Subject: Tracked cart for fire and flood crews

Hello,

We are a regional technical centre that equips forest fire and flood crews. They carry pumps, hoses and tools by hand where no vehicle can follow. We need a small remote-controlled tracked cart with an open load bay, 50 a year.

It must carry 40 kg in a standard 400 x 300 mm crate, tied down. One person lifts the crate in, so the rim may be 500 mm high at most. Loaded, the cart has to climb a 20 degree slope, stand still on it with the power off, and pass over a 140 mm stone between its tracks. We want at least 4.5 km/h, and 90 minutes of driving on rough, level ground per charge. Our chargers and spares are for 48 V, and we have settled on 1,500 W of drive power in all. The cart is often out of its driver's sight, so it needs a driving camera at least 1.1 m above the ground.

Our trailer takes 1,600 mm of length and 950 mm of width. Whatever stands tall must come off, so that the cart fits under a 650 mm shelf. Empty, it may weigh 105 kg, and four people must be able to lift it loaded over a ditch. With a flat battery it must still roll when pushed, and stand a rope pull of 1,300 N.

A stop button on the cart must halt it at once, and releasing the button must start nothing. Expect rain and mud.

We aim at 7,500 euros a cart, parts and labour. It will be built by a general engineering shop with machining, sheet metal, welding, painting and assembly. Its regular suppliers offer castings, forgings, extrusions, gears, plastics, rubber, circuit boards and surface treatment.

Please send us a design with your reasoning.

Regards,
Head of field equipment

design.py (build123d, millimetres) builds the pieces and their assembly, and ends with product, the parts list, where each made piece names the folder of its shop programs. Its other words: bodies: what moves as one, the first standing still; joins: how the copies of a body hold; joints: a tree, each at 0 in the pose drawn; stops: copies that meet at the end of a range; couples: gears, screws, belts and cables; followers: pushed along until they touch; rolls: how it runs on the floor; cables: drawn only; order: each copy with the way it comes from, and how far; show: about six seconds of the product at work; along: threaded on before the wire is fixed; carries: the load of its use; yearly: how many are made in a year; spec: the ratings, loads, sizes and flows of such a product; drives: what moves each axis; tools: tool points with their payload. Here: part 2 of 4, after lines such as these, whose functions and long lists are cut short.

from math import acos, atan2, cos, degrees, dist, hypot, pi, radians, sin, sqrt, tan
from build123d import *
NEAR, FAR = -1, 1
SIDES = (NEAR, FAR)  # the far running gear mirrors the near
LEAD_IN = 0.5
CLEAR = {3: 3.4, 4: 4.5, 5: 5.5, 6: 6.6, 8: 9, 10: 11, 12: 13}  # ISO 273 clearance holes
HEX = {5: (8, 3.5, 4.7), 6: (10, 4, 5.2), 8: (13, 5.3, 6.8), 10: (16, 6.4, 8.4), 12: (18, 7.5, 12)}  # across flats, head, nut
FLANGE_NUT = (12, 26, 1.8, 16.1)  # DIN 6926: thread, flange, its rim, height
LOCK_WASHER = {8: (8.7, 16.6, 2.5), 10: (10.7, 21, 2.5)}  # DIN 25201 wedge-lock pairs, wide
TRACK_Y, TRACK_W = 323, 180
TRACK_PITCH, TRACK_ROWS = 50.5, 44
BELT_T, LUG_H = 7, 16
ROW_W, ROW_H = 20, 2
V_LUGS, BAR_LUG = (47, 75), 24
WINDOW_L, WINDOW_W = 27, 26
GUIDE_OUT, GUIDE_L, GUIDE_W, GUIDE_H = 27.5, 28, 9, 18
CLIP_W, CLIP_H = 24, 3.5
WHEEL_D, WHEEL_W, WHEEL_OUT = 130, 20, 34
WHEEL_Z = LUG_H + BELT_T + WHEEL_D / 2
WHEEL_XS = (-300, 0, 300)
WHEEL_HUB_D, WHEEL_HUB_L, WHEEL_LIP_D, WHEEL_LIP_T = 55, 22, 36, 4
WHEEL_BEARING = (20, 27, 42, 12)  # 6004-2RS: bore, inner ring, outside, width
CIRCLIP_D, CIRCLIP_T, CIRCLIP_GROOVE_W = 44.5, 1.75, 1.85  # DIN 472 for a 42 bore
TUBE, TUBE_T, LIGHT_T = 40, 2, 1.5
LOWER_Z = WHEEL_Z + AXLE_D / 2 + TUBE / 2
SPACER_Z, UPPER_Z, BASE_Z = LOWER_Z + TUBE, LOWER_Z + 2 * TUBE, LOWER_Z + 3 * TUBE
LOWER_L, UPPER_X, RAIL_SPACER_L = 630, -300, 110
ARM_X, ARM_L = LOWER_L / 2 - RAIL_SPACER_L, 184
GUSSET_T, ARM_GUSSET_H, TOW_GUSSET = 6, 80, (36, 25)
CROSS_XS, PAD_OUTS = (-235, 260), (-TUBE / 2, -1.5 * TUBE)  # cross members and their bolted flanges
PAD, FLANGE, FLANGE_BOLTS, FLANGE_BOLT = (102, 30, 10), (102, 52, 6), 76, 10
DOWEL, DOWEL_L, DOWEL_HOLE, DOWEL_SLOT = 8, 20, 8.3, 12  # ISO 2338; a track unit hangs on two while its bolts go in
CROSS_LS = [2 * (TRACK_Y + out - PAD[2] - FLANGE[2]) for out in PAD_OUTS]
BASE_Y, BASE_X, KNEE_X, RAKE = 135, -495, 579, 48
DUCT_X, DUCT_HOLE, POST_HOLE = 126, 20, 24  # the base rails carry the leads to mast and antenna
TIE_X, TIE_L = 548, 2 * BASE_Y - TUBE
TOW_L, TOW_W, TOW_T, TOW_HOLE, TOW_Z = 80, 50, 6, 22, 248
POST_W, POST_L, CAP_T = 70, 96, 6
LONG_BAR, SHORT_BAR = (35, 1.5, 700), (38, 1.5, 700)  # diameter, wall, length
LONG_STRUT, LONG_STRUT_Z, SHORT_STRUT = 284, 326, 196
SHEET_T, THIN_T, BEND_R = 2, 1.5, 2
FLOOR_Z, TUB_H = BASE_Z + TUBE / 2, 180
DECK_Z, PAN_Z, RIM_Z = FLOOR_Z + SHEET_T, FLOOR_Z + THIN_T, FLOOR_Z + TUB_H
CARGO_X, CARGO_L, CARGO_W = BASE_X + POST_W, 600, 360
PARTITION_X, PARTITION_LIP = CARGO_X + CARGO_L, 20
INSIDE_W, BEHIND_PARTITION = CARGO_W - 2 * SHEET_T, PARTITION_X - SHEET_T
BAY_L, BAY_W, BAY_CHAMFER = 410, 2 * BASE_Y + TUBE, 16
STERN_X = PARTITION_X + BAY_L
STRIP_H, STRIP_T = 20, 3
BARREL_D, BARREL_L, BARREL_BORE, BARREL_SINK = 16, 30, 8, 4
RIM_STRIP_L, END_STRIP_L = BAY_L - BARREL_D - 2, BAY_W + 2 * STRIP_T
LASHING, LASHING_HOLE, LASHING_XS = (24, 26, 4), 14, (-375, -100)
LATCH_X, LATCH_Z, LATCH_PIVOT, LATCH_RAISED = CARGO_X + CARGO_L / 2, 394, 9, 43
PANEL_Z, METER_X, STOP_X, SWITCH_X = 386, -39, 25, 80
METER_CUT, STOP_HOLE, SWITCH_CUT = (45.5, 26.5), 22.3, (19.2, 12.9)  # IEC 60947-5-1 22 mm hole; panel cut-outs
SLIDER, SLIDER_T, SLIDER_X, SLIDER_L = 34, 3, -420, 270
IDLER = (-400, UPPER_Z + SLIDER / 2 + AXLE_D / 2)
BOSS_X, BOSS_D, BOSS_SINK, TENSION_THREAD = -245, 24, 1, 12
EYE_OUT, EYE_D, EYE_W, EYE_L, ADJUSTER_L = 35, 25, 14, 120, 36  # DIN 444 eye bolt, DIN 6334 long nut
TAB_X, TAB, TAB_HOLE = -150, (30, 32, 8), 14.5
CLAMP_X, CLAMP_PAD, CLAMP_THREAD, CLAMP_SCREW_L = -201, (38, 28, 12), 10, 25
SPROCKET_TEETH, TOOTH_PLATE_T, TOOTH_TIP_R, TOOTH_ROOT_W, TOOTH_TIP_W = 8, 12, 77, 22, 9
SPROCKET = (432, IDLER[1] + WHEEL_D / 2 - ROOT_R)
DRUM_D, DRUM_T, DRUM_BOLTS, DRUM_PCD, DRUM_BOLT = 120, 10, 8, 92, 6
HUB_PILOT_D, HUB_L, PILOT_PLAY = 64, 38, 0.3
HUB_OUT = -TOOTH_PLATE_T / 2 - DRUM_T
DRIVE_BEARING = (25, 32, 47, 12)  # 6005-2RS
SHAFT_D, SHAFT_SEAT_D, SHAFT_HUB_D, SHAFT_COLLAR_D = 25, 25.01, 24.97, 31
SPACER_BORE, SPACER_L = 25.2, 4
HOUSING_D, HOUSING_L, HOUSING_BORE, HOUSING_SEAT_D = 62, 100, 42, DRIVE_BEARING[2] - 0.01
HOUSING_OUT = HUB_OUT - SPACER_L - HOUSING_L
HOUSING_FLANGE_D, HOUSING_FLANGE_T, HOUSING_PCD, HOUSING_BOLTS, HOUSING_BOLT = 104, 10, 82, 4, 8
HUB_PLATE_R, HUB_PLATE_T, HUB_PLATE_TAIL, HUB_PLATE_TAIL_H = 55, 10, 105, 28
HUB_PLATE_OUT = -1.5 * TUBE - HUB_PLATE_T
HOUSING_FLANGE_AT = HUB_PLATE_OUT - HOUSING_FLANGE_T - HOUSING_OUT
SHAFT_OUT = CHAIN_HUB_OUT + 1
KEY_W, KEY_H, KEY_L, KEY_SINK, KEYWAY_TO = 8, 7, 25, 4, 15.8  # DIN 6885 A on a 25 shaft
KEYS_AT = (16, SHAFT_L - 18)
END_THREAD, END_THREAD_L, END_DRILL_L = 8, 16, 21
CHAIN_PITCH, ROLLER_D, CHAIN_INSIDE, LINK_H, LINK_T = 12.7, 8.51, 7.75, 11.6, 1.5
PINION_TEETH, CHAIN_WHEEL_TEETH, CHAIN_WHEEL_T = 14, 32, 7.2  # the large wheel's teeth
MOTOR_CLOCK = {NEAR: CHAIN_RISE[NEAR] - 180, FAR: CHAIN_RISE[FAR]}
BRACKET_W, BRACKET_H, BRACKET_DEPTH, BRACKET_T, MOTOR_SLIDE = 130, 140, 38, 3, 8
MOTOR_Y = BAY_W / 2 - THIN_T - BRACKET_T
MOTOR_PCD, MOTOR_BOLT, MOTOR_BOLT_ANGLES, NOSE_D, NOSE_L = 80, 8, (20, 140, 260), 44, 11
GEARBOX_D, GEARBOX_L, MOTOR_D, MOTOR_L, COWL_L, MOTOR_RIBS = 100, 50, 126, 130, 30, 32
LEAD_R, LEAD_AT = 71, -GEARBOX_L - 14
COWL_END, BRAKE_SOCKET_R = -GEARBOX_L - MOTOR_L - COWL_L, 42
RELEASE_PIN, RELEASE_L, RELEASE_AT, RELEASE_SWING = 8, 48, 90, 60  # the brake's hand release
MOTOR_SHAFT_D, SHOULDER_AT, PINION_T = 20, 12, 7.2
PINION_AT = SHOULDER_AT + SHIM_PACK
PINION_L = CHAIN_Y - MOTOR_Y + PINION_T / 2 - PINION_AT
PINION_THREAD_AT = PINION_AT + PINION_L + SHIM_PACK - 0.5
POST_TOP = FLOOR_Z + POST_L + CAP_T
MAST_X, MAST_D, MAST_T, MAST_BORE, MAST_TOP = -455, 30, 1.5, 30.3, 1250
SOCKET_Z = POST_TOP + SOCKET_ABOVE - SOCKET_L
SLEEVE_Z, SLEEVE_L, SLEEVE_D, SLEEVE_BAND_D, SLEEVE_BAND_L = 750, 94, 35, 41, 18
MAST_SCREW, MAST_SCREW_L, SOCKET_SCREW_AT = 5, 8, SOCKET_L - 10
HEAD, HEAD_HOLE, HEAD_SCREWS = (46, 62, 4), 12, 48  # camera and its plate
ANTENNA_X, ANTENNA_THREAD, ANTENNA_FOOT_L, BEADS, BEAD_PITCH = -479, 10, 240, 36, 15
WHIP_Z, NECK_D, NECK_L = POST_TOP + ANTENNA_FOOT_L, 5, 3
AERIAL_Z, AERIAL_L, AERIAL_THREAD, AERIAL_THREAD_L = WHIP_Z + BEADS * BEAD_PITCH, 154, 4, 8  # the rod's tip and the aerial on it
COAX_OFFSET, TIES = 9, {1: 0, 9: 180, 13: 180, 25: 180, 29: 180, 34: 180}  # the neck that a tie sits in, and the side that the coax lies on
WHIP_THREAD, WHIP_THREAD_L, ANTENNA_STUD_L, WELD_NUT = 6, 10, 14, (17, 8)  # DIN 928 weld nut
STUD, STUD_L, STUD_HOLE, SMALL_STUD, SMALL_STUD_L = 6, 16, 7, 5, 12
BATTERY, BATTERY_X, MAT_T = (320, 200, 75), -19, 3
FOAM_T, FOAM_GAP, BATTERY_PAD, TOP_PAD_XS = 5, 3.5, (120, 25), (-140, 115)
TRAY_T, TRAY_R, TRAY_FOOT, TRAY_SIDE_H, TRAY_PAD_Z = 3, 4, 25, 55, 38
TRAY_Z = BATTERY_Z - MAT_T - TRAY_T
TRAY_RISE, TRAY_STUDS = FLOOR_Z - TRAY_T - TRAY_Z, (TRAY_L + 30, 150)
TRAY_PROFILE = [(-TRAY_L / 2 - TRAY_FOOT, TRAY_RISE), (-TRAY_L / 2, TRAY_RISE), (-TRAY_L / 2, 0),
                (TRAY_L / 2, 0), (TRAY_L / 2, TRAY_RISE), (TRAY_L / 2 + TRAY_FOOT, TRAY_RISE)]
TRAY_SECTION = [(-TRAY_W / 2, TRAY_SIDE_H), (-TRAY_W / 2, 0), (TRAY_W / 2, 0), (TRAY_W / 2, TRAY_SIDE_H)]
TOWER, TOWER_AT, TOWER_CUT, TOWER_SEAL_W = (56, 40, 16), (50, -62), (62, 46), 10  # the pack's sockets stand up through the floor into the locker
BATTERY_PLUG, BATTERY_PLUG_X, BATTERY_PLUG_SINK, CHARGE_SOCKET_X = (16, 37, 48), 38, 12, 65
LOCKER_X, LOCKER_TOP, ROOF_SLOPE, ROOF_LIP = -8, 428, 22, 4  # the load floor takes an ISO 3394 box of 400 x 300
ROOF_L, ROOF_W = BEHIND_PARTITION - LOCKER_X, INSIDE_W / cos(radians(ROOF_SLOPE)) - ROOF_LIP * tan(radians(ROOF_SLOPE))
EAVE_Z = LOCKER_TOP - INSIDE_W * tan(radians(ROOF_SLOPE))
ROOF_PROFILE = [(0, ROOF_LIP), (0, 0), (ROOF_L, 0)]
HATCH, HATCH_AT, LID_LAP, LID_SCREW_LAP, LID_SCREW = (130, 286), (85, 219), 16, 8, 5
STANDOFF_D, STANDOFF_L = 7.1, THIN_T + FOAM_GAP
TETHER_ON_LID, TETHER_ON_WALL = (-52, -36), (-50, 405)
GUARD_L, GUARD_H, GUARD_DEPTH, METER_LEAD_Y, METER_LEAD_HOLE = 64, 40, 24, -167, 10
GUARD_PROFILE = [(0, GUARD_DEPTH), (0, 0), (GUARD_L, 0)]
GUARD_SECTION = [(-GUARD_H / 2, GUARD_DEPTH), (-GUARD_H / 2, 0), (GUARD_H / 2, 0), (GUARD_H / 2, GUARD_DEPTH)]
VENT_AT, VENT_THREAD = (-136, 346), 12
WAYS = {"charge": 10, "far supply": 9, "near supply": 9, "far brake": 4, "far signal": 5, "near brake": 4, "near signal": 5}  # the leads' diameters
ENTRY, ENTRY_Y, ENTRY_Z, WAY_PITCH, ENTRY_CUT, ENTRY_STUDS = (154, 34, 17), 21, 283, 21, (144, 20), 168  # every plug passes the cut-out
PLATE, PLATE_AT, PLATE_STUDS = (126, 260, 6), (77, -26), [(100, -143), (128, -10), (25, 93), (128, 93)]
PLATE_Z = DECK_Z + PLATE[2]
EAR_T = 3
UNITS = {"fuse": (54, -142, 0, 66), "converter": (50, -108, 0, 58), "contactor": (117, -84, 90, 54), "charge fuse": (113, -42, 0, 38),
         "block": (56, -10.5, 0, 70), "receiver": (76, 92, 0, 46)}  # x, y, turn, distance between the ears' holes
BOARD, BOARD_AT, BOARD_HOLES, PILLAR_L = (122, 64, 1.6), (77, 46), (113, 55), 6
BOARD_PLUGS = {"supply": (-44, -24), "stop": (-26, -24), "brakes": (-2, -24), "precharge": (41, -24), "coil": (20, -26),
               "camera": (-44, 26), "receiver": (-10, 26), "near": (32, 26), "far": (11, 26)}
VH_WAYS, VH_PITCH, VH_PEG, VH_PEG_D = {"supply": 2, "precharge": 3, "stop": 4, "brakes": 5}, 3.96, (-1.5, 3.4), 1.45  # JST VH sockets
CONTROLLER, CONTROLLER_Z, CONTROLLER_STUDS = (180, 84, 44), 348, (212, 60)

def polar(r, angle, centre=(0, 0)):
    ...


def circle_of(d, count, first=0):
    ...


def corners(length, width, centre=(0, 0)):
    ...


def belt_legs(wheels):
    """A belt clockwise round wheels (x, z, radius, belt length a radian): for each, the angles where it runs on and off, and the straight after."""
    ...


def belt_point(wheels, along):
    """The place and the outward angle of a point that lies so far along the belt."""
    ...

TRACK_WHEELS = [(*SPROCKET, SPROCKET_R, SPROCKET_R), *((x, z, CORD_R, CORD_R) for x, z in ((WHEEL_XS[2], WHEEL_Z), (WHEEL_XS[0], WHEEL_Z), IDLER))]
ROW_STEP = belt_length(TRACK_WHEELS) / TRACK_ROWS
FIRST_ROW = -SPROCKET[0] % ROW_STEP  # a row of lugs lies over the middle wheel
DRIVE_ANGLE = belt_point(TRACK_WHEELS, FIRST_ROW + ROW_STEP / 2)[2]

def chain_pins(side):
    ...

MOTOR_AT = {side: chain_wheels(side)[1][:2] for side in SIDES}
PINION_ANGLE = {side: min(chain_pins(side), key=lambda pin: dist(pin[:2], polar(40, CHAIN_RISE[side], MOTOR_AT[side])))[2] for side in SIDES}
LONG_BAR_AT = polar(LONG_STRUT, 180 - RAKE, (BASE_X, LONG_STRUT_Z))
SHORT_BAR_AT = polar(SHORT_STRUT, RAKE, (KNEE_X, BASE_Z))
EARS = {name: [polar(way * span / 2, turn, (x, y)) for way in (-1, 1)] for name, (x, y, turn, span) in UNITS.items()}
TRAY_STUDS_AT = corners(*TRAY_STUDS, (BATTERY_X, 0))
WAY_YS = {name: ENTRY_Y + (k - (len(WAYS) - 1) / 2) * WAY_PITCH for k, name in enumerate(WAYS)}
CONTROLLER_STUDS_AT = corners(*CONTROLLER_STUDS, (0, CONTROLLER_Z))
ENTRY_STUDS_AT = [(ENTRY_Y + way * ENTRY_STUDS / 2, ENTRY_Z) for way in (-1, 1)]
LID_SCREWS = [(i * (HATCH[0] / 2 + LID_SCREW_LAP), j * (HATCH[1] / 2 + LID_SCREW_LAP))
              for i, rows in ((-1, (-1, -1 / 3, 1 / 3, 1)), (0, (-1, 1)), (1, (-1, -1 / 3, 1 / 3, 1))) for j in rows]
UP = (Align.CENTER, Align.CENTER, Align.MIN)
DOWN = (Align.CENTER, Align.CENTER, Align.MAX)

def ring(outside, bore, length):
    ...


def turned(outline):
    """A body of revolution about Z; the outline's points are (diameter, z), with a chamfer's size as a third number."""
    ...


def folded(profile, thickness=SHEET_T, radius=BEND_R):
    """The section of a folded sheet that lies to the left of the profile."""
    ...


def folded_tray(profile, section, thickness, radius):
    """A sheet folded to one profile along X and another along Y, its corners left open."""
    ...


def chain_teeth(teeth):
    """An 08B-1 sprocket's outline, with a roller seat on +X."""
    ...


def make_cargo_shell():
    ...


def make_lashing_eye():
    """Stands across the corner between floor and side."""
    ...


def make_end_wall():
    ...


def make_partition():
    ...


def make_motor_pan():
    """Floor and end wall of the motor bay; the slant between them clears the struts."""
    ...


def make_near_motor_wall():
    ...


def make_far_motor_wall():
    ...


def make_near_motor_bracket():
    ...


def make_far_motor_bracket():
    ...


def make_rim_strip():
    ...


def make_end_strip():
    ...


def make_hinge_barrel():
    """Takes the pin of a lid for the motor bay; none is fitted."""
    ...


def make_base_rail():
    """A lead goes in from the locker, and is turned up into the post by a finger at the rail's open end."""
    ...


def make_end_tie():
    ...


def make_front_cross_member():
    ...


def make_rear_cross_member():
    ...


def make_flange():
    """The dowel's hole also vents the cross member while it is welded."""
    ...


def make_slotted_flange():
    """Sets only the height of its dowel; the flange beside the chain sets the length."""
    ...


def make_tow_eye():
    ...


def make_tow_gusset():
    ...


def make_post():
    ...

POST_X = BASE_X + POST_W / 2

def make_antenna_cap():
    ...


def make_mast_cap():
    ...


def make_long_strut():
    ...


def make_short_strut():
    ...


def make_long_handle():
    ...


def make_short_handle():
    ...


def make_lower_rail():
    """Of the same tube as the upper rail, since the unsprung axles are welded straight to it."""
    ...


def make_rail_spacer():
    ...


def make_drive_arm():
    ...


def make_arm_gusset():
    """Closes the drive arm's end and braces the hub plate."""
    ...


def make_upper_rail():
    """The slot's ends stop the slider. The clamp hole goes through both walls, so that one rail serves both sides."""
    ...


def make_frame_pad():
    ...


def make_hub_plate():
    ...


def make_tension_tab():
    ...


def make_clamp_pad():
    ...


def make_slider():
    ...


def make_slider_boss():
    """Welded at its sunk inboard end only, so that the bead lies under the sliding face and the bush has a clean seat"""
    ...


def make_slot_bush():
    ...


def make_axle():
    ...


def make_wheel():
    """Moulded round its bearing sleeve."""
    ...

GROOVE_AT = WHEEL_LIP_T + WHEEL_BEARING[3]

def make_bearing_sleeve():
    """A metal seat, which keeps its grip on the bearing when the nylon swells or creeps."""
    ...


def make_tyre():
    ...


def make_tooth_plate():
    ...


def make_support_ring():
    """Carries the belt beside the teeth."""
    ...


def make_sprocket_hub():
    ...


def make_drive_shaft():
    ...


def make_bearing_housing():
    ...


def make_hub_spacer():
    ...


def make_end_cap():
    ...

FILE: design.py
# ---------------------------------------------------------------- battery tray, locker and equipment

def make_battery_tray():
    """Hangs on four studs and shields the pack from the ground; its open corners drain it."""
    with BuildPart() as tray:
        add(folded_tray(TRAY_PROFILE, TRAY_SECTION, TRAY_T, TRAY_R))
        with Locations(corners(*TRAY_STUDS)):
            Hole(STUD_HOLE / 2)
    return tray.part


def make_battery_pad():
    """Drawn at its free thickness, like the foam seals; the battery squeezes it."""
    with BuildPart() as pad:
        Box(*BATTERY_PAD, FOAM_T, align=UP)
    return pad.part


def make_tower_seal():
    with BuildPart() as seal:
        with BuildSketch():
            RectangleRounded(*(size + 2 * TOWER_SEAL_W for size in TOWER_CUT), 5 + TOWER_SEAL_W)
            RectangleRounded(*TOWER_CUT, 5, mode=Mode.SUBTRACT)
        extrude(amount=FOAM_T)
    return seal.part


def under_roof(y, z):
    """A point of the tub's section, as so far up the roof from its low edge and so far under it."""
    point = Vector(INSIDE_W / 2 - y, EAVE_Z - z).rotate(Axis.Z, ROOF_SLOPE)
    return point.X, point.Y


def bulkhead_face():
    with BuildSketch() as face:
        Polygon((0, ROOF_LIP), (ROOF_W, ROOF_LIP), under_roof(-INSIDE_W / 2, DECK_Z), under_roof(INSIDE_W / 2, DECK_Z), align=None)
        fillet([v for v in face.vertices() if v.Y > 2 * ROOF_LIP], BEND_R)
        with Locations(under_roof(METER_LEAD_Y, PANEL_Z)):
            Circle(METER_LEAD_HOLE / 2, mode=Mode.SUBTRACT)
    return face.sketch


def hatch_holes(screw_hole):
    with BuildSketch() as holes:
        RectangleRounded(*HATCH, 6)
        with Locations(LID_SCREWS):
            Circle(screw_hole / 2)
    return holes.sketch


def make_locker():
    """Bulkhead and roof. It keeps cargo and water off the electrics and off the backs of stop button and switch."""
    with BuildPart() as locker:
        extrude(Plane.XZ * folded(ROOF_PROFILE, THIN_T), amount=ROOF_W, dir=(0, 1, 0))
        extrude(Plane.YZ * bulkhead_face(), amount=THIN_T, dir=(1, 0, 0))
        extrude(Pos(*HATCH_AT) * hatch_holes(STANDOFF_D), amount=THIN_T, mode=Mode.SUBTRACT)
    return locker.part


def lid_outline():
    with BuildSketch() as outline:
        RectangleRounded(*(size + 2 * LID_LAP for size in HATCH), LID_LAP - LID_SCREW_LAP)
    return outline.sketch


def make_lid_seal():
    with BuildPart() as seal:
        extrude(lid_outline(), amount=FOAM_T)
        extrude(hatch_holes(STANDOFF_D + 0.4), amount=FOAM_T, mode=Mode.SUBTRACT)
    return seal.part


def make_locker_lid():
    """Screws down onto standoffs, which set the seal's squeeze."""
    with BuildPart() as lid:
        extrude(lid_outline(), amount=SHEET_T)
        with Locations(LID_SCREWS):
            Hole(CLEAR[LID_SCREW] / 2)
        with Locations(TETHER_ON_LID):
            Hole(SMALL_STUD / 2)
    return lid.part


def make_meter_guard():
    return folded_tray(GUARD_PROFILE, GUARD_SECTION, THIN_T, BEND_R)


def make_battery_mat():
    with BuildPart() as mat:
        with BuildSketch():
            RectangleRounded(BATTERY[0], BATTERY[1], 8)
        extrude(amount=MAT_T)
    return mat.part


PLATE_TAPS = [*((x - PLATE_AT[0], y - PLATE_AT[1], 4) for ears in EARS.values() for x, y in ears),
              *((x - PLATE_AT[0], y - PLATE_AT[1], 3) for x, y in corners(*BOARD_HOLES, BOARD_AT))]


def make_equipment_plate():
    """Has a notch for the battery's sockets, and a corner cut away over the base rail's grommet."""
    with BuildPart() as plate:
        with BuildSketch() as outline:
            Rectangle(PLATE[0], PLATE[1])
            with Locations((-PLATE_AT[0], -PLATE_AT[1])):
                with Locations((DUCT_X - 16, 16 - BASE_Y)):
                    Rectangle(*PLATE[:2], align=(Align.MIN, Align.MAX), mode=Mode.SUBTRACT)
                with Locations((TOWER_AT[0] + TOWER_CUT[0] / 2, TOWER_AT[1])):
                    Rectangle(PLATE[0], TOWER_CUT[1], align=(Align.MAX, Align.CENTER), mode=Mode.SUBTRACT)
            fillet(outline.vertices(), 4)
            with Locations([(x - PLATE_AT[0], y - PLATE_AT[1]) for x, y in PLATE_STUDS]):
                Circle(STUD_HOLE / 2, mode=Mode.SUBTRACT)
            for x, y, thread in PLATE_TAPS:
                with Locations((x, y)):
                    Circle(thread / 2, mode=Mode.SUBTRACT)
        extrude(amount=PLATE[2])
    return plate.part


def make_mixing_board():
    with BuildPart() as board:
        with BuildSketch():
            Rectangle(BOARD[0], BOARD[1])
            with Locations(corners(*BOARD_HOLES)):
                Circle(3.2 / 2, mode=Mode.SUBTRACT)
            for name, ways in VH_WAYS.items():
                with Locations(Pos(*BOARD_PLUGS[name]) * Pos(VH_PEG[0] - VH_PITCH * (ways - 1) / 2, VH_PEG[1])):
                    Circle(VH_PEG_D / 2, mode=Mode.SUBTRACT)
        extrude(amount=BOARD[2])
    return board.part


# ---------------------------------------------------------------- bought: track, chain, motor

def row_places():
    """A frame on the belt's cords at each row: X along the belt, Z outward."""
    points = [belt_point(TRACK_WHEELS, FIRST_ROW + k * ROW_STEP) for k in range(TRACK_ROWS)]
    return [belt_frame(*point) for point in points]


def belt_frame(x, z, angle):
    nx, nz = polar(1, angle)
    return Plane((x, 0, z), x_dir=(nz, 0, -nx), z_dir=(nx, 0, nz)).location


def belt_outline(beyond):
    legs = belt_legs(TRACK_WHEELS)
    arcs = [[polar(r + beyond, degrees(a), (x, z)) for a in (on, (on + off) / 2, off)] for (x, z, r, _), on, off, _ in legs]
    with BuildSketch() as outline:
        with BuildLine():
            for arc, following in zip(arcs, arcs[1:] + arcs[:1]):
                ThreePointArc(*arc)
                Line(arc[2], following[0])
        make_face()
    return outline.sketch


def lug(outline, foot, tip, shrink):
    """A lug with flat flanks that narrows from its foot to its tip."""
    low = [(x, y, foot) for x, y in outline]
    high = [(x * shrink[0], y * shrink[1], tip) for x, y in outline]
    flanks = [(low[k - 1], low[k], high[k], high[k - 1]) for k in range(len(outline))]
    return Solid(Shell([Face(Wire.make_polygon(points)) for points in (low, high, *flanks)]))


def make_track():
    vee = [(-12, -3.5), (-3, -3.5), (7, -13), (11, -8.5), (3, 0), (11, 8.5), (7, 13), (-3, 3.5), (-12, 3.5)]
    with BuildPart() as row:
        Box(TRACK_PITCH - WINDOW_L - 1, CLIP_W, BELT_T / 2 + CLIP_H, align=UP)  # the steel clip between two windows
        chamfer(row.edges().filter_by(Axis.Y).group_by(Axis.Z)[-1], 2)
        with GridLocations(0, (TRACK_W + WINDOW_W) / 2, 1, 2):
            Box(ROW_W, (TRACK_W - WINDOW_W) / 2 - 2, BELT_T / 2 + ROW_H, align=UP)
        with Locations([(0, way * out) for out in V_LUGS for way in (-1, 1)]):
            add(lug(vee, 1, BELT_T / 2 + LUG_H, (0.72, 0.72)))
        with GridLocations(0, 2 * BAR_LUG, 1, 2):
            add(lug([(-11.5, -6), (11.5, -6), (11.5, 6), (-11.5, 6)], 1, BELT_T / 2 + LUG_H, (0.75, 0.4)))
        with GridLocations(0, 2 * GUIDE_OUT, 1, 2):
            add(lug([(i * GUIDE_L / 2, j * GUIDE_W / 2) for i, j in ((-1, -1), (-1, 1), (1, 1), (1, -1))], -1, -BELT_T / 2 - GUIDE_H, (0.4, 0.7)))
    windows = [belt_frame(*belt_point(TRACK_WHEELS, FIRST_ROW + (k + 0.5) * ROW_STEP)) for k in range(TRACK_ROWS)]
    with BuildPart() as track:
        extrude(Plane.XZ * belt_outline(BELT_T / 2), amount=TRACK_W / 2, both=True)
        extrude(Plane.XZ * belt_outline(-BELT_T / 2), amount=TRACK_W / 2, both=True, mode=Mode.SUBTRACT)
        with Locations(windows):
            Box(WINDOW_L, WINDOW_W, 3 * BELT_T, mode=Mode.SUBTRACT)
        with Locations(row_places()):
            add(row.part)
    return track.part


def chain(side):
    pins = [(x - SPROCKET[0], z - SPROCKET[1]) for x, z, _ in chain_pins(side)]
    links = [Location(((a[0] + b[0]) / 2, (a[1] + b[1]) / 2, 0), degrees(atan2(b[1] - a[1], b[0] - a[0]))) for a, b in zip(pins, pins[1:] + pins[:1])]
    with BuildPart() as part:
        with BuildSketch():
            with Locations(pins):
                Circle(ROLLER_D / 2)
        extrude(amount=CHAIN_INSIDE / 2, both=True)
        for layer, height in enumerate((LINK_H, LINK_H - 1.4)):
            with BuildPart(mode=Mode.PRIVATE) as plate:
                with BuildSketch():
                    with GridLocations(CHAIN_PITCH, 0, 2, 1):
                        Circle(height / 2)
                    Rectangle(CHAIN_PITCH, height - 2.2)
                extrude(amount=LINK_T / 2, both=True)
                if layer:
                    with GridLocations(CHAIN_PITCH, 0, 2, 1):
                        Cylinder(2.2, LINK_T + 2)  # riveted pin ends
            with Locations([link * Pos(0, 0, way * (CHAIN_INSIDE / 2 + (layer + 0.5) * LINK_T)) for link in links[layer::2] for way in (-1, 1)]):
                add(plate.part)
    return part.part


def make_near_chain():
    return chain(NEAR)


def make_far_chain():
    return chain(FAR)


def make_motor_case():
    with BuildPart() as case:
        add(turned([(24.2, NOSE_L), (NOSE_D, NOSE_L, 1), (NOSE_D, 0), (GEARBOX_D, 0, 2), (GEARBOX_D, 8 - GEARBOX_L), (MOTOR_D, -GEARBOX_L),
                    (MOTOR_D, -GEARBOX_L - 6),
                    (MOTOR_D - 12, -GEARBOX_L - 6), (MOTOR_D - 12, -GEARBOX_L - MOTOR_L), (0, -GEARBOX_L - MOTOR_L), (0, -30), (24.2, -30)]))
        with BuildSketch(Plane.XY.offset(-GEARBOX_L - 6)):
            with PolarLocations(MOTOR_D / 2 - 4, MOTOR_RIBS):
                Rectangle(7.6, 4)
        extrude(amount=6 - MOTOR_L)
        with Locations((LEAD_R - 3, 0, LEAD_AT)):
            Box(22, 18, 13, align=UP)  # the lead's outlet
        with Locations([polar(MOTOR_PCD / 2, angle) for angle in MOTOR_BOLT_ANGLES]):
            Hole(MOTOR_BOLT / 2, 16)
    return case.part


def make_motor_cowl():
    with BuildPart() as cowl:
        Cylinder(MOTOR_D / 2 + 2, COWL_L, align=DOWN)
        fillet(cowl.edges().sort_by(Axis.Z)[0], 8)
        with Locations((0, 0, -COWL_L)):
            Cylinder(RELEASE_PIN / 2 + 0.1, 10, align=UP, mode=Mode.SUBTRACT)
            with Locations((-BRAKE_SOCKET_R, 0, 0)):
                Cylinder(6, 6, align=DOWN)  # the brake coil's socket
    return cowl.part


def make_brake_lever():
    """Lifts the brake by hand and stays there, so that the carrier can be pushed or towed without power."""
    with BuildPart() as lever:
        with BuildSketch(Plane.XY.offset(-6)):
            with Locations((RELEASE_L / 2, 0)):
                SlotCenterToCenter(RELEASE_L, 12)
        extrude(amount=-4)
        with Locations((0, 0, -0.2)):
            Cylinder(9, 9.8, align=DOWN)
            Cylinder(RELEASE_PIN / 2, 10, align=UP)
    return lever.part


def make_motor_shaft():
    with BuildPart() as shaft:
        add(turned([(0, -29.8), (24, -29.8), (24, SHOULDER_AT), (MOTOR_SHAFT_D - 0.03, SHOULDER_AT), (MOTOR_SHAFT_D - 0.03, PINION_THREAD_AT, LEAD_IN),
                    (12, PINION_THREAD_AT), (12, PINION_THREAD_AT + 19, 1), (0, PINION_THREAD_AT + 19)]))
        with BuildSketch(Plane((MOTOR_SHAFT_D / 2 - 3.5, 0, PINION_AT + 9), x_dir=(0, 0, 1), z_dir=(1, 0, 0))):
            SlotOverall(14, 6)
        extrude(amount=6, mode=Mode.SUBTRACT)
    return shaft.part


def make_pinion():
    with BuildPart() as pinion:
        Cylinder(18, PINION_L, align=UP)
        extrude(Pos(0, 0, PINION_L - PINION_T) * chain_teeth(PINION_TEETH), amount=PINION_T)
        Hole(MOTOR_SHAFT_D / 2)
        Box(MOTOR_SHAFT_D / 2 + 2.8, 6, PINION_L, align=(Align.MIN, Align.CENTER, Align.MIN), mode=Mode.SUBTRACT)
    return pinion.part


# ---------------------------------------------------------------- bought: fittings

def make_latch_base():
    with BuildPart() as base:
        with Locations((0, -14, 0)):
            Box(26, 48, 2, align=UP)
        with Locations((0, 2, 0)):
            Box(28, 12, LATCH_PIVOT + 5, align=UP)
        fillet(base.edges().filter_by(Axis.X).group_by(Axis.Z)[-1], 4.5)
        with Locations((0, 0, LATCH_PIVOT)):
            Cylinder(2, 34, rotation=(0, 90, 0))
    return base.part


def make_latch_lever():
    """The lever and its wire loop, about the pivot."""
    with BuildPart() as lever:
        with BuildSketch(Plane.YZ):
            Circle(6)
            Polygon((0, 6), (-7, 8), (-90, 8), (-90, 4), (-50, -6), (0, -6), align=None)
            Circle(2.1, mode=Mode.SUBTRACT)
        extrude(amount=16, both=True)
        with BuildSketch(Plane.YZ):
            Polygon((8, 9), (-8, 9), (-8, 6.5), (-91, 6.5), (-91, -7), (8, -7), align=None)
        extrude(amount=14.3, both=True, mode=Mode.SUBTRACT)
        with BuildLine() as wire:
            FilletPolyline((-14.5, -14, 1), (-21, -14, 1), (-21, -56, 10.5), (21, -56, 10.5), (21, -14, 1), (14.5, -14, 1), radius=4)
        with BuildSketch(Plane(wire.line @ 0, z_dir=wire.line % 0)):
            Circle(2)
        sweep(path=wire.line)
    return lever.part


def make_voltmeter():
    with BuildPart() as meter:
        Box(48, 29, 4, align=UP)
        with Locations((0, 0, 4)):
            Box(40, 20, 1, align=DOWN, mode=Mode.SUBTRACT)
        Box(METER_CUT[0] - 0.3, METER_CUT[1] - 0.3, 18, align=DOWN)
        with BuildSketch(Plane.XZ):
            Polygon((-METER_CUT[0] / 2 - 0.5, -SHEET_T), (-METER_CUT[0] / 2 + 1, -10), (METER_CUT[0] / 2 - 1, -10),
                    (METER_CUT[0] / 2 + 0.5, -SHEET_T), align=None)
        extrude(amount=4, both=True)
    return meter.part


def make_stop_body():
    return turned([(12.2, 8), (30, 8, 1.5), (30, 0), (22, 0), (22, -16), (20, -16), (20, -42, 1), (0, -42), (0, -12), (12.2, -12)])


def make_stop_head():
    with BuildPart() as head:
        add(turned([(0, -8), (12, -8), (12, 12), (34, 12), (34, 23), (0, 23)]))
        fillet(head.edges().sort_by(Axis.Z)[-1], 6)
        with Locations((0, 0, 23)):
            Cylinder(9, 1, align=DOWN, mode=Mode.SUBTRACT)
    return head.part


def make_rocker_switch():
    with BuildPart() as switch:
        Box(21, 15, 2, align=UP)
        Box(19, 12.7, 11, align=DOWN)
        Box(7.8, 4.8, 17.1, align=DOWN)
        with BuildSketch(Plane.XZ):
            Polygon((-8.3, 2), (8.3, 2), (8.3, 5), (0, 3.1), (-8.3, 3.1), align=None)
        extrude(amount=5, both=True)
        with BuildSketch(Plane.XZ):
            Polygon((-SWITCH_CUT[0] / 2 - 0.4, -SHEET_T), (-9, -9), (9, -9), (SWITCH_CUT[0] / 2 + 0.4, -SHEET_T), align=None)
        extrude(amount=3, both=True)
    return switch.part


WHIP_SOCKET_AT = ANTENNA_FOOT_L - WHIP_THREAD_L - 4


def make_antenna_foot():
    return turned([(0, -ANTENNA_STUD_L), (ANTENNA_THREAD, -ANTENNA_STUD_L, 1), (ANTENNA_THREAD, 0), (26, 0), (26, 6, 1), (18, 6), (18, 42), (14, 48),
                   (14, ANTENNA_FOOT_L, 1),
                   (WHIP_THREAD, ANTENNA_FOOT_L), (WHIP_THREAD, WHIP_SOCKET_AT), (0, WHIP_SOCKET_AT)])


def make_antenna_whip():
    """A flexible rod of beads on a wire; it only carries the aerial and its coax."""
    beads, tip = [(14 - 6 * k / BEADS, k * BEAD_PITCH) for k in range(BEADS)], BEADS * BEAD_PITCH
    outline = [point for d, z in beads
               for point in ((NECK_D, z + NECK_L / 2), (d, z + 4), (d, z + BEAD_PITCH - 4), (NECK_D, z + BEAD_PITCH - NECK_L / 2))]
    return turned([(0, -WHIP_THREAD_L), (WHIP_THREAD, -WHIP_THREAD_L), (WHIP_THREAD, 0), (9, 0), (9, NECK_L / 2), *outline[1:-1], (8, tip),
                   (AERIAL_THREAD, tip), (AERIAL_THREAD, tip + AERIAL_THREAD_L), (0, tip + AERIAL_THREAD_L)])


def make_aerial():
    with BuildPart() as aerial:
        add(turned([(AERIAL_THREAD, 0), (14, 0, 1), (14, 22), (10, 28), (8, AERIAL_L, 2), (0, AERIAL_L), (0, AERIAL_THREAD_L + 2),
                    (AERIAL_THREAD, AERIAL_THREAD_L + 2)]))
        with Locations((-COAX_OFFSET, 0, 0)):
            Cylinder(4.5, 18, align=UP)  # SMA socket
    return aerial.part


def make_cable_tie():
    with BuildPart() as tie:
        with BuildSketch():
            with Locations((COAX_OFFSET / 2, 0)):
                SlotCenterToCenter(COAX_OFFSET, NECK_D + 2)
                SlotCenterToCenter(COAX_OFFSET, NECK_D, mode=Mode.SUBTRACT)
        extrude(amount=1.25, both=True)
        with Locations((COAX_OFFSET + NECK_D / 2 + 0.5, 0, 0)):
            Box(4, 4.5, 4.5, align=(Align.MIN, Align.CENTER, Align.CENTER))
    return tie.part


def coupler(d, length):
    return turned([(0, 0), (0.7 * d, 0), (d, length / 4), (d, 3 * length / 4), (0.7 * d, length), (0, length)])


def make_camera():
    with BuildPart() as camera:
        Box(HEAD[0], HEAD[1], 42, align=UP)
        fillet(camera.edges().filter_by(Axis.Z), 6)
        with Locations((-HEAD[0] / 2, 0, 22)):
            Cylinder(12, 24, rotation=(0, 90, 0))
        with Locations((-HEAD[0] / 2 - 12, 0, 22)):
            Cylinder(9, 6, rotation=(0, 90, 0), mode=Mode.SUBTRACT)
        with GridLocations(0, HEAD_SCREWS, 1, 2):
            Cylinder(2, 8, align=UP, mode=Mode.SUBTRACT)
    return camera.part


def make_battery():
    with BuildPart() as battery:
        Box(*BATTERY, align=UP)
        fillet(battery.edges().filter_by(Axis.Z), 8)
        fillet(battery.edges().group_by(Axis.Z)[-1], 3)
        with BuildSketch(Plane.XY.offset(BATTERY[2])):
            with Locations((TOWER_AT[0] - BATTERY_X, TOWER_AT[1])):
                RectangleRounded(*TOWER[:2], 3)
        extrude(amount=TOWER[2])
        with Locations((BATTERY_PLUG_X - BATTERY_X, TOWER_AT[1], BATTERY[2] + TOWER[2])):
            Box(*BATTERY_PLUG[:2], BATTERY_PLUG_SINK, align=DOWN, mode=Mode.SUBTRACT)
        with Locations((CHARGE_SOCKET_X - BATTERY_X, TOWER_AT[1], BATTERY[2] + TOWER[2])):
            Cylinder(8, 8, align=UP)
    return battery.part


def make_battery_plug():
    """Pulled straight up, it isolates the pack."""
    with BuildPart() as part:
        Box(*BATTERY_PLUG, align=UP)
        chamfer(part.edges().filter_by(Axis.Z).group_by(Axis.X)[0], 3)
    return part.part


def make_controller():
    length, width, height = CONTROLLER
    with BuildPart() as case:
        Box(length, width, height, align=UP)
        Box(CONTROLLER_STUDS[0] + 14, width, EAR_T, align=UP)
        with Locations((0, 0, height)):
            with GridLocations(0, 10, 1, 7):
                Box(length - 16, 5, 4, align=DOWN, mode=Mode.SUBTRACT)
        with Locations((length / 2, 0, height / 2)):
            with GridLocations(0, 26, 1, 3):
                Box(8, 16, 18)  # motor, signal and supply sockets
        with Locations(corners(*CONTROLLER_STUDS)):
            Hole(CLEAR[SMALL_STUD] / 2)
    return case.part


def make_cable_entry():
    """Its halves close round the finished leads, each in a slit grommet."""
    with BuildPart() as entry:
        Box(*ENTRY, align=UP)
        Box(ENTRY_STUDS + 14, ENTRY[1], EAR_T, align=UP)
        with GridLocations(ENTRY_STUDS, 0, 2, 1):
            Hole(CLEAR[SMALL_STUD] / 2)
        for name, d in WAYS.items():
            with Locations((WAY_YS[name] - ENTRY_Y, 0)):
                Hole(d / 2)
    return entry.part


def make_vent():
    with BuildPart() as vent:
        extrude(hexagon(17), amount=4)
        add(turned([(0, -10), (VENT_THREAD, -10, 0.8), (VENT_THREAD, 0), (15, 0), (15, 7, 1.5), (0, 7)]))
    return vent.part


def ears(name):
    with BuildSketch() as foot:
        SlotCenterToCenter(UNITS[name][3], 11)
        with GridLocations(UNITS[name][3], 0, 2, 1):
            Circle(CLEAR[4] / 2, mode=Mode.SUBTRACT)
    return foot.sketch


def make_fuse_holder():
    with BuildPart() as holder:
        extrude(ears("fuse"), amount=EAR_T)
        Box(52, 24, 24, align=UP)
        Box(14, 16, 32, align=UP)
        with GridLocations(32, 0, 2, 1):
            Cylinder(4, 40, align=UP)
    return holder.part


def make_charge_fuse():
    with BuildPart() as holder:
        extrude(ears("charge fuse"), amount=EAR_T)
        Box(26, 14, 28, align=UP)
    return holder.part


def make_contactor():
    with BuildPart() as contactor:
        extrude(ears("contactor"), amount=EAR_T)
        Cylinder(20, 40, align=UP)
        with GridLocations(0, 22, 1, 2):
            Cylinder(4, 54, align=UP)
        with Locations((12, 0, 0)):
            Box(7, 9, 45, align=UP)  # coil socket
    return contactor.part


def make_distribution_block():
    with BuildPart() as block:
        extrude(ears("block"), amount=EAR_T)
        Box(56, 42, 26, align=UP)
        with GridLocations(36, 0, 2, 1):
            Cylinder(6, 34, align=UP)
        with Locations([(28, way * WAY_PITCH / 2, ENTRY_Z - PLATE_Z) for way in (-1, 1)]):
            Box(8, 16, 11)
    return block.part


def make_converter():
    with BuildPart() as converter:
        extrude(ears("converter"), amount=EAR_T)
        Box(44, 40, 22, align=UP)
        with Locations((0, 0, 22)):
            with GridLocations(6, 0, 7, 1):
                Box(3, 20, 5, align=DOWN, mode=Mode.SUBTRACT)
            with GridLocations(0, 30, 1, 2):
                Box(36, 7, 5, align=UP)
    return converter.part


def make_receiver():
    with BuildPart() as receiver:
        extrude(ears("receiver"), amount=EAR_T)
        Box(32, 22, 14, align=UP)
        with Locations((-8, 0, 14)):
            Box(6, 13, 5, align=UP)
        with Locations((8, 0, 14)):
            Cylinder(3, 8, align=UP)
    return receiver.part


def plug(width, thick, length):
    with BuildPart() as part:
        Box(width, thick, length, align=DOWN)
        chamfer(part.edges().filter_by(Axis.Z).group_by(Axis.X)[0], thick / 4)
        with Locations((0, 0, -length)):
            Box(width - 6, thick - 3, 7, align=UP, mode=Mode.SUBTRACT)
    return part.part


def grommet(hole, grip):
    """Slit, so that it closes round a finished lead."""
    return turned([(4, -3), (hole - 1, -3), (hole + 1.6, 0), (hole, 0), (hole, grip), (hole + 4, grip), (hole + 4, grip + 2, 1), (4, grip + 2)])


def make_rail_plug():
    bore = TUBE - 2 * LIGHT_T
    with BuildPart() as cap:
        with BuildSketch():
            RectangleRounded(TUBE, TUBE, 2 * LIGHT_T)
        extrude(amount=-3)
        with BuildSketch():
            RectangleRounded(bore, bore, LIGHT_T)
            RectangleRounded(bore - 4, bore - 4, 1, mode=Mode.SUBTRACT)
        extrude(amount=12)
    return cap.part


# ---------------------------------------------------------------- bought: fasteners and bearings

def hexagon(flats, bore=0):
    with BuildSketch() as outline:
        RegularPolygon(flats / 2, 6, major_radius=False)
        if bore:
            Circle(bore / 2, mode=Mode.SUBTRACT)
    return outline.sketch


def nut(d, flats, height):
    with BuildPart() as part:
        extrude(hexagon(flats, d), amount=height)
        add(turned([(0, 0), (flats, 0), (1.2 * flats, 0.06 * flats), (1.2 * flats, height - 0.06 * flats), (flats, height), (0, height)]),
            mode=Mode.INTERSECT)
    return part.part


def lock_nut(d):
    flats, _, height = HEX[d]
    with BuildPart() as part:
        add(nut(d, flats, height))
        add(turned([(d, height), (0.94 * flats, height), (0.8 * flats, height + 0.3 * d), (d, height + 0.3 * d)]))
    return part.part


def make_flange_nut():
    """Its flange bridges the gap between the thread and the ring that it clamps."""
    d, flange, rim, height = FLANGE_NUT
    flats = HEX[d][0]
    with BuildPart() as part:
        add(nut(d, flats, HEX[d][2]))
        add(turned([(d, 0), (flange, 0), (flange, rim), (flats - 1, 2 * rim), (flats - 1, HEX[d][2]), (0.8 * flats, height), (d, height)]))
    return part.part


def shank(d, length):
    return turned([(0, 0), (d, 0), (d, -length, 0.1 * min(d, 6)), (0, -length)])


def hex_bolt(d, length):
    with BuildPart() as bolt:
        add(nut(0, *HEX[d][:2]))
        add(shank(d, length))
    return bolt.part


def socket_screw(d, length, head, key):
    with BuildPart() as screw:
        add(turned(head))
        add(shank(d, length))
        extrude(Pos(0, 0, max(point[1] for point in head)) * hexagon(key), amount=-0.35 * d, mode=Mode.SUBTRACT)
    return screw.part


def cap_screw(d, length):
    across, key = {3: (5.5, 2.5), 4: (7, 3), 5: (8.5, 4), 8: (13, 6)}[d]
    return socket_screw(d, length, [(0, 0), (across, 0), (across, d, 0.1 * d), (0, d)], key)


def make_lid_screw():
    return socket_screw(LID_SCREW, 8, [(0, 0), (9.5, 0), (9.5, 0.6), (7.6, 1.9), (4.2, 2.75), (0, 2.75)], 3)


def make_end_screw():
    return socket_screw(END_THREAD, 20, [(0, 0), (17.9, 0), (END_THREAD, -4.95), (0, -4.95)], 5)


def stud(d, length):
    return turned([(0, 0), (d, 0), (d, length, 0.6), (0, length)])


def make_dowel():
    return turned([(0, 0), (DOWEL, 0, 0.8), (DOWEL, DOWEL_L, 0.8), (0, DOWEL_L)])


def lock_washer(d):
    bore, outside, thickness = LOCK_WASHER[d]
    return ring(outside, bore, thickness)


def make_weld_nut():
    with BuildPart() as part:
        Box(WELD_NUT[0], *WELD_NUT, align=DOWN)
        Hole(ANTENNA_THREAD / 2)
    return part.part


def key(width, height, length):
    with BuildPart() as part:
        with BuildSketch(Plane((0, 0, 0), x_dir=(0, 0, 1), z_dir=(1, 0, 0))):
            SlotOverall(length, width)
        extrude(amount=height)
    return part.part


def make_eye_bolt():
    with BuildPart() as bolt:
        Sphere(EYE_D / 2)
        Box(EYE_D, EYE_D, EYE_W, mode=Mode.INTERSECT)
        with BuildSketch(Plane.YZ):
            Circle(TENSION_THREAD / 2)
        extrude(amount=EYE_L)
        Hole(TENSION_THREAD / 2 + 0.05)
    return bolt.part

def make_circlip():
    with BuildPart() as clip:
        with BuildSketch():
            Circle(CIRCLIP_D / 2)
            with Locations((0.8, 0)):
                Circle(19, mode=Mode.SUBTRACT)
            with Locations((19, 4.5), (19, -4.5)):
                Circle(2.6)
                Circle(1.2, mode=Mode.SUBTRACT)
            with Locations((CIRCLIP_D / 2, 0)):
                Rectangle(12, 4.4, mode=Mode.SUBTRACT)
        extrude(amount=CIRCLIP_T)
    return clip.part


def inner_ring(bearing):
    return ring(bearing[1], bearing[0], bearing[3])


def outer_ring(bearing):
    return ring(bearing[2], bearing[1] + 0.4, bearing[3])


# ---------------------------------------------------------------- places

X, Y, Z = (1, 0, 0), (0, 1, 0), (0, 0, 1)
MX, MY, MZ = (-1, 0, 0), (0, -1, 0), (0, 0, -1)


def frame(origin, x_dir, z_dir):
    return Plane(origin, x_dir=x_dir, z_dir=z_dir).location


def across(at, y, way, angle=0):
    """A frame at (x, z) and y whose Z points along Y the given way, its X raised by the angle."""
    return frame((at[0], y, at[1]), (cos(radians(angle)), 0, sin(radians(angle))), (0, way, 0))


def on_track(side, at, out, way=1, angle=0):
    """A frame at (x, z), so far outward from a track's middle; its Z points outward, or inward with way -1."""
    return across(at, side * (TRACK_Y + out), side * way, angle)


def on_drive(side, out, way=1):
    return on_track(side, SPROCKET, out, way, DRIVE_ANGLE)


def on_motor(side, out=0):
    return across(MOTOR_AT[side], side * (MOTOR_Y + out), side, MOTOR_CLOCK[side])


def on_pinion(side, out=0):
    return across(MOTOR_AT[side], side * (MOTOR_Y + out), side, PINION_ANGLE[side])


def on_panel(x, out=0, way=NEAR):
    return across((x, PANEL_Z), -CARGO_W / 2 - out, way)


def on_plate(name):
    x, y, turn, _ = UNITS[name]
    return Pos(x, y, PLATE_Z) * Rot(0, 0, turn)


ROAD_STATIONS = [(side, (x, WHEEL_Z)) for side in SIDES for x in WHEEL_XS]
IDLER_STATIONS = [(side, IDLER) for side in SIDES]
WHEELS = [(side, at, way) for side, at in ROAD_STATIONS + IDLER_STATIONS for way in (1, -1)]
ROAD_WHEELS = 2 * len(ROAD_STATIONS)
WHEEL_PLACES = [on_track(side, at, way * WHEEL_OUT, way) for side, at, way in WHEELS]
JOINS_AT = [(side, (x, UPPER_Z), out) for side in SIDES for x, out in zip(CROSS_XS, PAD_OUTS)]
FLANGE_BOLT_PLACES = [on_track(side, at, out - PAD[2] - FLANGE[2], -1) * Pos(way * FLANGE_BOLTS / 2, 0) for side, at, out in JOINS_AT
                      for way in (-1, 1)]
MOTOR_BOLT_PLACES = [on_motor(side, BRACKET_T + THIN_T) * Pos(*polar(MOTOR_PCD / 2, angle)) for side in SIDES for angle in MOTOR_BOLT_ANGLES]
LATCH_PLACES = [frame((LATCH_X, -CARGO_W / 2, LATCH_Z), X, MY), frame((LATCH_X, CARGO_W / 2, LATCH_Z), MX, Y),
                frame((STERN_X, 0, LATCH_Z), Y, X)]
CONTROLLER_PLACES = [frame((PARTITION_X, 0, CONTROLLER_Z), Y, X), frame((STERN_X - THIN_T, 0, CONTROLLER_Z), MY, MX)]
BRACKET_PLACES = {side: frame((MOTOR_AT[side][0], side * (MOTOR_Y + BRACKET_T), PAN_Z), (side, 0, 0), (0, -side, 0)) for side in SIDES}
LASHING_PLACES = [frame((x + side * LASHING[2] / 2, side * INSIDE_W / 2, DECK_Z), (0, -side, 0), (-side, 0, 0)) for side in SIDES for x in LASHING_XS]
ROOF_UP, ROOF_DOWN = ((0, way * sin(radians(ROOF_SLOPE)), way * cos(radians(ROOF_SLOPE))) for way in (1, -1))
ROOF_PLACE = frame((LOCKER_X, INSIDE_W / 2, EAVE_Z), X, ROOF_DOWN)
HATCH_PLACE = ROOF_PLACE * Pos(*HATCH_AT) * Rot(180, 0, 0)
LID_PLACE = HATCH_PLACE * Pos(0, 0, FOAM_GAP)
BATTERY_PAD_PLACES = [*(Pos(BATTERY_X, 0, TRAY_Z + TRAY_PAD_Z) * Rot(0, 0, 90 * k) * frame((-BATTERY[k % 2] / 2 - FOAM_GAP, 0, 0), Y, X) for k in range(4)),
                      *(frame((x, 0, FLOOR_Z), Y, MZ) for x in TOP_PAD_XS)]
# Each stud's frame on the far face of its sheet, and how far along it the nut sits
STUD_PLACES = [*((Pos(x, y, FLOOR_Z), SHEET_T + PLATE[2]) for x, y in PLATE_STUDS),
               *((frame((x, y, DECK_Z), X, MZ), SHEET_T + TRAY_T) for x, y in TRAY_STUDS_AT)]
SMALL_STUD_PLACES = [*((frame((BEHIND_PARTITION, y, z), Y, X), SHEET_T + EAR_T) for y, z in CONTROLLER_STUDS_AT + ENTRY_STUDS_AT),
                     *((frame((STERN_X, y, z), Y, MX), THIN_T + EAR_T) for y, z in CONTROLLER_STUDS_AT),
                     (frame((PARTITION_X, *TETHER_ON_WALL), Y, MX), SHEET_T), (LID_PLACE * Pos(*TETHER_ON_LID), SHEET_T)]
MAST_SCREW_PLACES = [frame((MAST_X, BASE_Y + MAST_D / 2 + MAST_SCREW_L, SOCKET_Z + SOCKET_SCREW_AT), X, Y),
                     frame((MAST_X - MAST_D / 2 - MAST_SCREW_L, BASE_Y, SLEEVE_Z + SLEEVE_L / 2), Y, MX)]
TIE_PLACES = [Pos(ANTENNA_X, -BASE_Y, WHIP_Z + neck * BEAD_PITCH) * Rot(0, 0, angle) for neck, angle in TIES.items()]
ARM_GUSSET_PLACES = [frame((ARM_X + ARM_L + GUSSET_T * (side == NEAR), side * (TRACK_Y + HUB_PLATE_OUT + HUB_PLATE_T), UPPER_Z - TUBE / 2),
                           (0, side, 0), (side, 0, 0)) for side in SIDES]
BEARING_OUTS = (HOUSING_OUT, HOUSING_OUT + HOUSING_L - DRIVE_BEARING[3])

if __name__ == "__main__":
    def many(piece, places):
        return [place * piece for place in places]

    road_wheel = make_wheel()
    assembly = Compound(children=[
        *many(make_base_rail(), [Pos(BASE_X, side * BASE_Y, BASE_Z) for side in SIDES]),  # Base rail
        frame((TIE_X, -TIE_L / 2, BASE_Z), Y, Z) * make_end_tie(),  # End tie-1
        Pos(TIE_X + TUBE / 2, 0, TOW_Z) * make_tow_eye(),  # Tow eye-1
        frame((TIE_X + TUBE / 2, -GUSSET_T / 2, TOW_Z), X, Y) * make_tow_gusset(),  # Tow gusset-1
        frame((CROSS_XS[0], -CROSS_LS[0] / 2, UPPER_Z), Y, Z) * make_front_cross_member(),  # Front cross member-1
        frame((CROSS_XS[1], -CROSS_LS[1] / 2, UPPER_Z), Y, Z) * make_rear_cross_member(),  # Rear cross member-1
        *many(make_slotted_flange(), [on_track(side, at, out - PAD[2], -1) for side, at, out in JOINS_AT[::2]]),  # Slotted flange
        *many(make_flange(), [on_track(side, at, out - PAD[2], -1) for side, at, out in JOINS_AT[1::2]]),  # Flange
        *many(make_rail_plug(), [frame((BASE_X, side * BASE_Y, BASE_Z), Y, X) for side in SIDES]),  # Rail plug
        *many(make_post(), [frame((POST_X, side * BASE_Y, FLOOR_Z), Z, X) for side in SIDES]),  # Post
        Pos(POST_X, -BASE_Y, POST_TOP - CAP_T) * make_antenna_cap(),  # Antenna cap-1
        Pos(ANTENNA_X, -BASE_Y, POST_TOP - CAP_T) * make_weld_nut(),  # Antenna nut-1
        Pos(POST_X, BASE_Y, POST_TOP - CAP_T) * make_mast_cap(),  # Mast cap-1
        *many(make_long_strut(), [Pos(BASE_X, side * BASE_Y, LONG_STRUT_Z) * Rot(0, RAKE, 0) * Rot(0, 0, 180) for side in SIDES]),  # Long strut
        *many(make_short_strut(), [Pos(KNEE_X, side * BASE_Y, BASE_Z) * Rot(0, -RAKE, 0) for side in SIDES]),  # Short strut
        across(LONG_BAR_AT, -LONG_BAR[2] / 2, 1) * make_long_handle(),  # Long handle-1
        across(SHORT_BAR_AT, -SHORT_BAR[2] / 2, 1) * make_short_handle(),  # Short handle-1
        Pos(CARGO_X, 0, FLOOR_Z) * make_cargo_shell(),  # Cargo shell-1
        *many(make_lashing_eye(), LASHING_PLACES),  # Lashing eye
        frame((CARGO_X, 0, FLOOR_Z), Y, X) * make_end_wall(),  # End wall-1
        frame((PARTITION_X, 0, FLOOR_Z), MY, MX) * make_partition(),  # Partition-1
        Pos(PARTITION_X, 0, FLOOR_Z) * make_motor_pan(),  # Motor pan-1
        across((PARTITION_X, FLOOR_Z), THIN_T - BAY_W / 2, NEAR) * make_near_motor_wall(),  # Near motor wall-1
        across((PARTITION_X, FLOOR_Z), BAY_W / 2, NEAR) * make_far_motor_wall(),  # Far motor wall-1
        BRACKET_PLACES[NEAR] * make_near_motor_bracket(),  # Near motor bracket-1
        BRACKET_PLACES[FAR] * make_far_motor_bracket(),  # Far motor bracket-1
        *many(make_rim_strip(), [across((STERN_X - RIM_STRIP_L, RIM_Z - STRIP_H / 2), side * (BAY_W + STRIP_T) / 2, side) for side in SIDES]),  # Rim strip
        frame((STERN_X + STRIP_T / 2, -END_STRIP_L / 2, RIM_Z - STRIP_H / 2), Y, X) * make_end_strip(),  # End strip-1
        *many(make_hinge_barrel(), [across((PARTITION_X + BARREL_D / 2, RIM_Z - BARREL_SINK), side * (BAY_W - BARREL_L) / 2, side) for side in SIDES]),  # Hinge barrel
        *many(make_latch_base(), LATCH_PLACES),  # Latch base
        *many(make_latch_lever(), [place * Pos(0, 0, LATCH_PIVOT) * Rot(-raised, 0, 0) for place, raised in zip(LATCH_PLACES, (0, 0, LATCH_RAISED))]),  # Latch lever

        *many(make_lower_rail(), [on_track(side, (-LOWER_L / 2, LOWER_Z), 0) for side in SIDES]),  # Lower rail
        *many(make_rail_spacer(), [on_track(side, (x, SPACER_Z), 0) for side in SIDES for x in (UPPER_X, ARM_X)]),  # Rail spacer
        *many(make_upper_rail(), [on_track(side, (UPPER_X, UPPER_Z), 0) for side in SIDES]),  # Upper rail
        *many(make_drive_arm(), [on_track(side, (ARM_X, UPPER_Z), -TUBE) for side in SIDES]),  # Drive arm
        *many(make_arm_gusset(), ARM_GUSSET_PLACES),  # Arm gusset
        *many(make_hub_plate(), [across(SPROCKET, side * (TRACK_Y + HUB_PLATE_OUT + HUB_PLATE_T / 2) + HUB_PLATE_T / 2, NEAR) for side in SIDES]),  # Hub plate
        *many(make_frame_pad(), [on_track(side, at, out, -1) for side, at, out in JOINS_AT]),  # Frame pad
        *many(make_dowel(), [on_track(side, at, out, -1) for side, at, out in JOINS_AT]),  # Dowel
        *many(make_tension_tab(), [frame((TAB_X, side * (TRACK_Y + TUBE / 2), UPPER_Z), (0, side, 0), X) for side in SIDES]),  # Tension tab
        *many(make_clamp_pad(), [Pos(CLAMP_X, side * TRACK_Y, UPPER_Z + TUBE / 2) for side in SIDES]),  # Clamp pad
        *many(hex_bolt(CLAMP_THREAD, CLAMP_SCREW_L), [Pos(CLAMP_X, side * TRACK_Y, UPPER_Z + SLIDER / 2 + CLAMP_SCREW_L) for side in SIDES]),  # Clamp screw
        *many(nut(CLAMP_THREAD, 16, 5), [Pos(CLAMP_X, side * TRACK_Y, UPPER_Z + TUBE / 2 + CLAMP_PAD[2]) for side in SIDES]),  # Clamp nut
        *many(lock_washer(FLANGE_BOLT), FLANGE_BOLT_PLACES),  # Flange washer
        *many(hex_bolt(FLANGE_BOLT, 20), [place * Pos(0, 0, LOCK_WASHER[FLANGE_BOLT][2]) for place in FLANGE_BOLT_PLACES]),  # Flange bolt
        *many(make_slider(), [on_track(side, (SLIDER_X, UPPER_Z), 0) for side in SIDES]),  # Slider
        *many(make_slider_boss(), [on_track(side, (BOSS_X, UPPER_Z), BOSS_SINK - SLIDER / 2) for side in SIDES]),  # Slider boss
        *many(make_slot_bush(), [on_track(side, (BOSS_X, UPPER_Z), SLIDER / 2) for side in SIDES]),  # Slot bush
        *many(make_eye_bolt(), [on_track(side, (BOSS_X, UPPER_Z), EYE_OUT) for side in SIDES]),  # Eye bolt
        *many(hex_bolt(TENSION_THREAD, 45), [on_track(side, (BOSS_X, UPPER_Z), EYE_OUT + EYE_W / 2) for side in SIDES]),  # Boss bolt
        *many(nut(TENSION_THREAD, 19, ADJUSTER_L), [frame((TAB_X - ADJUSTER_L, side * (TRACK_Y + EYE_OUT), UPPER_Z), Z, X) for side in SIDES]),  # Tension nut
        *many(nut(TENSION_THREAD, 18, 6), [frame((TAB_X - ADJUSTER_L, side * (TRACK_Y + EYE_OUT), UPPER_Z), Z, MX) for side in SIDES]),  # Jam nut

        *many(make_axle(), [on_track(side, at, 0) for side, at in ROAD_STATIONS + IDLER_STATIONS]),  # Axle
        *many(make_bearing_sleeve(), WHEEL_PLACES),  # Bearing sleeve
        *many(road_wheel, WHEEL_PLACES[:ROAD_WHEELS]),  # Road wheel
        *many(road_wheel, WHEEL_PLACES[ROAD_WHEELS:]),  # Idler wheel
        *many(make_tyre(), WHEEL_PLACES),  # Tyre
        *many(inner_ring(WHEEL_BEARING), [place * Pos(0, 0, WHEEL_LIP_T) for place in WHEEL_PLACES]),  # Wheel bearing inner
        *many(outer_ring(WHEEL_BEARING), [place * Pos(0, 0, WHEEL_LIP_T) for place in WHEEL_PLACES]),  # Wheel bearing outer
        *many(make_circlip(), [place * Pos(0, 0, GROOVE_AT) for place in WHEEL_PLACES]),  # Circlip
        *many(make_flange_nut(), [place * Pos(0, 0, GROOVE_AT) for place in WHEEL_PLACES]),  # Axle nut

        *many(make_bearing_housing(), [on_track(side, SPROCKET, HOUSING_OUT) for side in SIDES]),  # Bearing housing
        *many(cap_screw(HOUSING_BOLT, 20), [on_track(side, SPROCKET, HOUSING_OUT + HOUSING_FLANGE_AT, -1) * Pos(*at) for side in SIDES for at in circle_of(HOUSING_PCD, HOUSING_BOLTS, 45)]),  # Housing screw
        *many(inner_ring(DRIVE_BEARING), [on_drive(side, out) for side in SIDES for out in BEARING_OUTS]),  # Drive bearing inner
        *many(outer_ring(DRIVE_BEARING), [on_drive(side, out) for side in SIDES for out in BEARING_OUTS]),  # Drive bearing outer
        *many(make_drive_shaft(), [on_drive(side, SHAFT_OUT) for side in SIDES]),  # Drive shaft
        *many(make_hub_spacer(), [on_drive(side, out) for side in SIDES for out in (HOUSING_OUT - SPACER_L, HUB_OUT - SPACER_L)]),  # Hub spacer
        *many(key(KEY_W, KEY_H, KEY_L), [on_drive(side, SHAFT_OUT + at) * Pos(SHAFT_D / 2 - KEY_SINK, 0) for side in SIDES for at in KEYS_AT]),  # Hub key
        *many(make_sprocket_hub(), [on_drive(side, HUB_OUT) for side in SIDES]),  # Sprocket hub
        *many(make_tooth_plate(), [on_drive(side, -TOOTH_PLATE_T / 2) for side in SIDES]),  # Tooth plate
        *many(make_support_ring(), [on_drive(side, TOOTH_PLATE_T / 2) for side in SIDES]),  # Support ring
        *many(hex_bolt(DRUM_BOLT, 30), [on_drive(side, TOOTH_PLATE_T / 2 + DRUM_T) * Pos(*at) for side in SIDES for at in circle_of(DRUM_PCD, DRUM_BOLTS)]),  # Sprocket bolt
        *many(make_end_cap(), [on_drive(side, HUB_OUT + HUB_L) for side in SIDES]),  # End cap
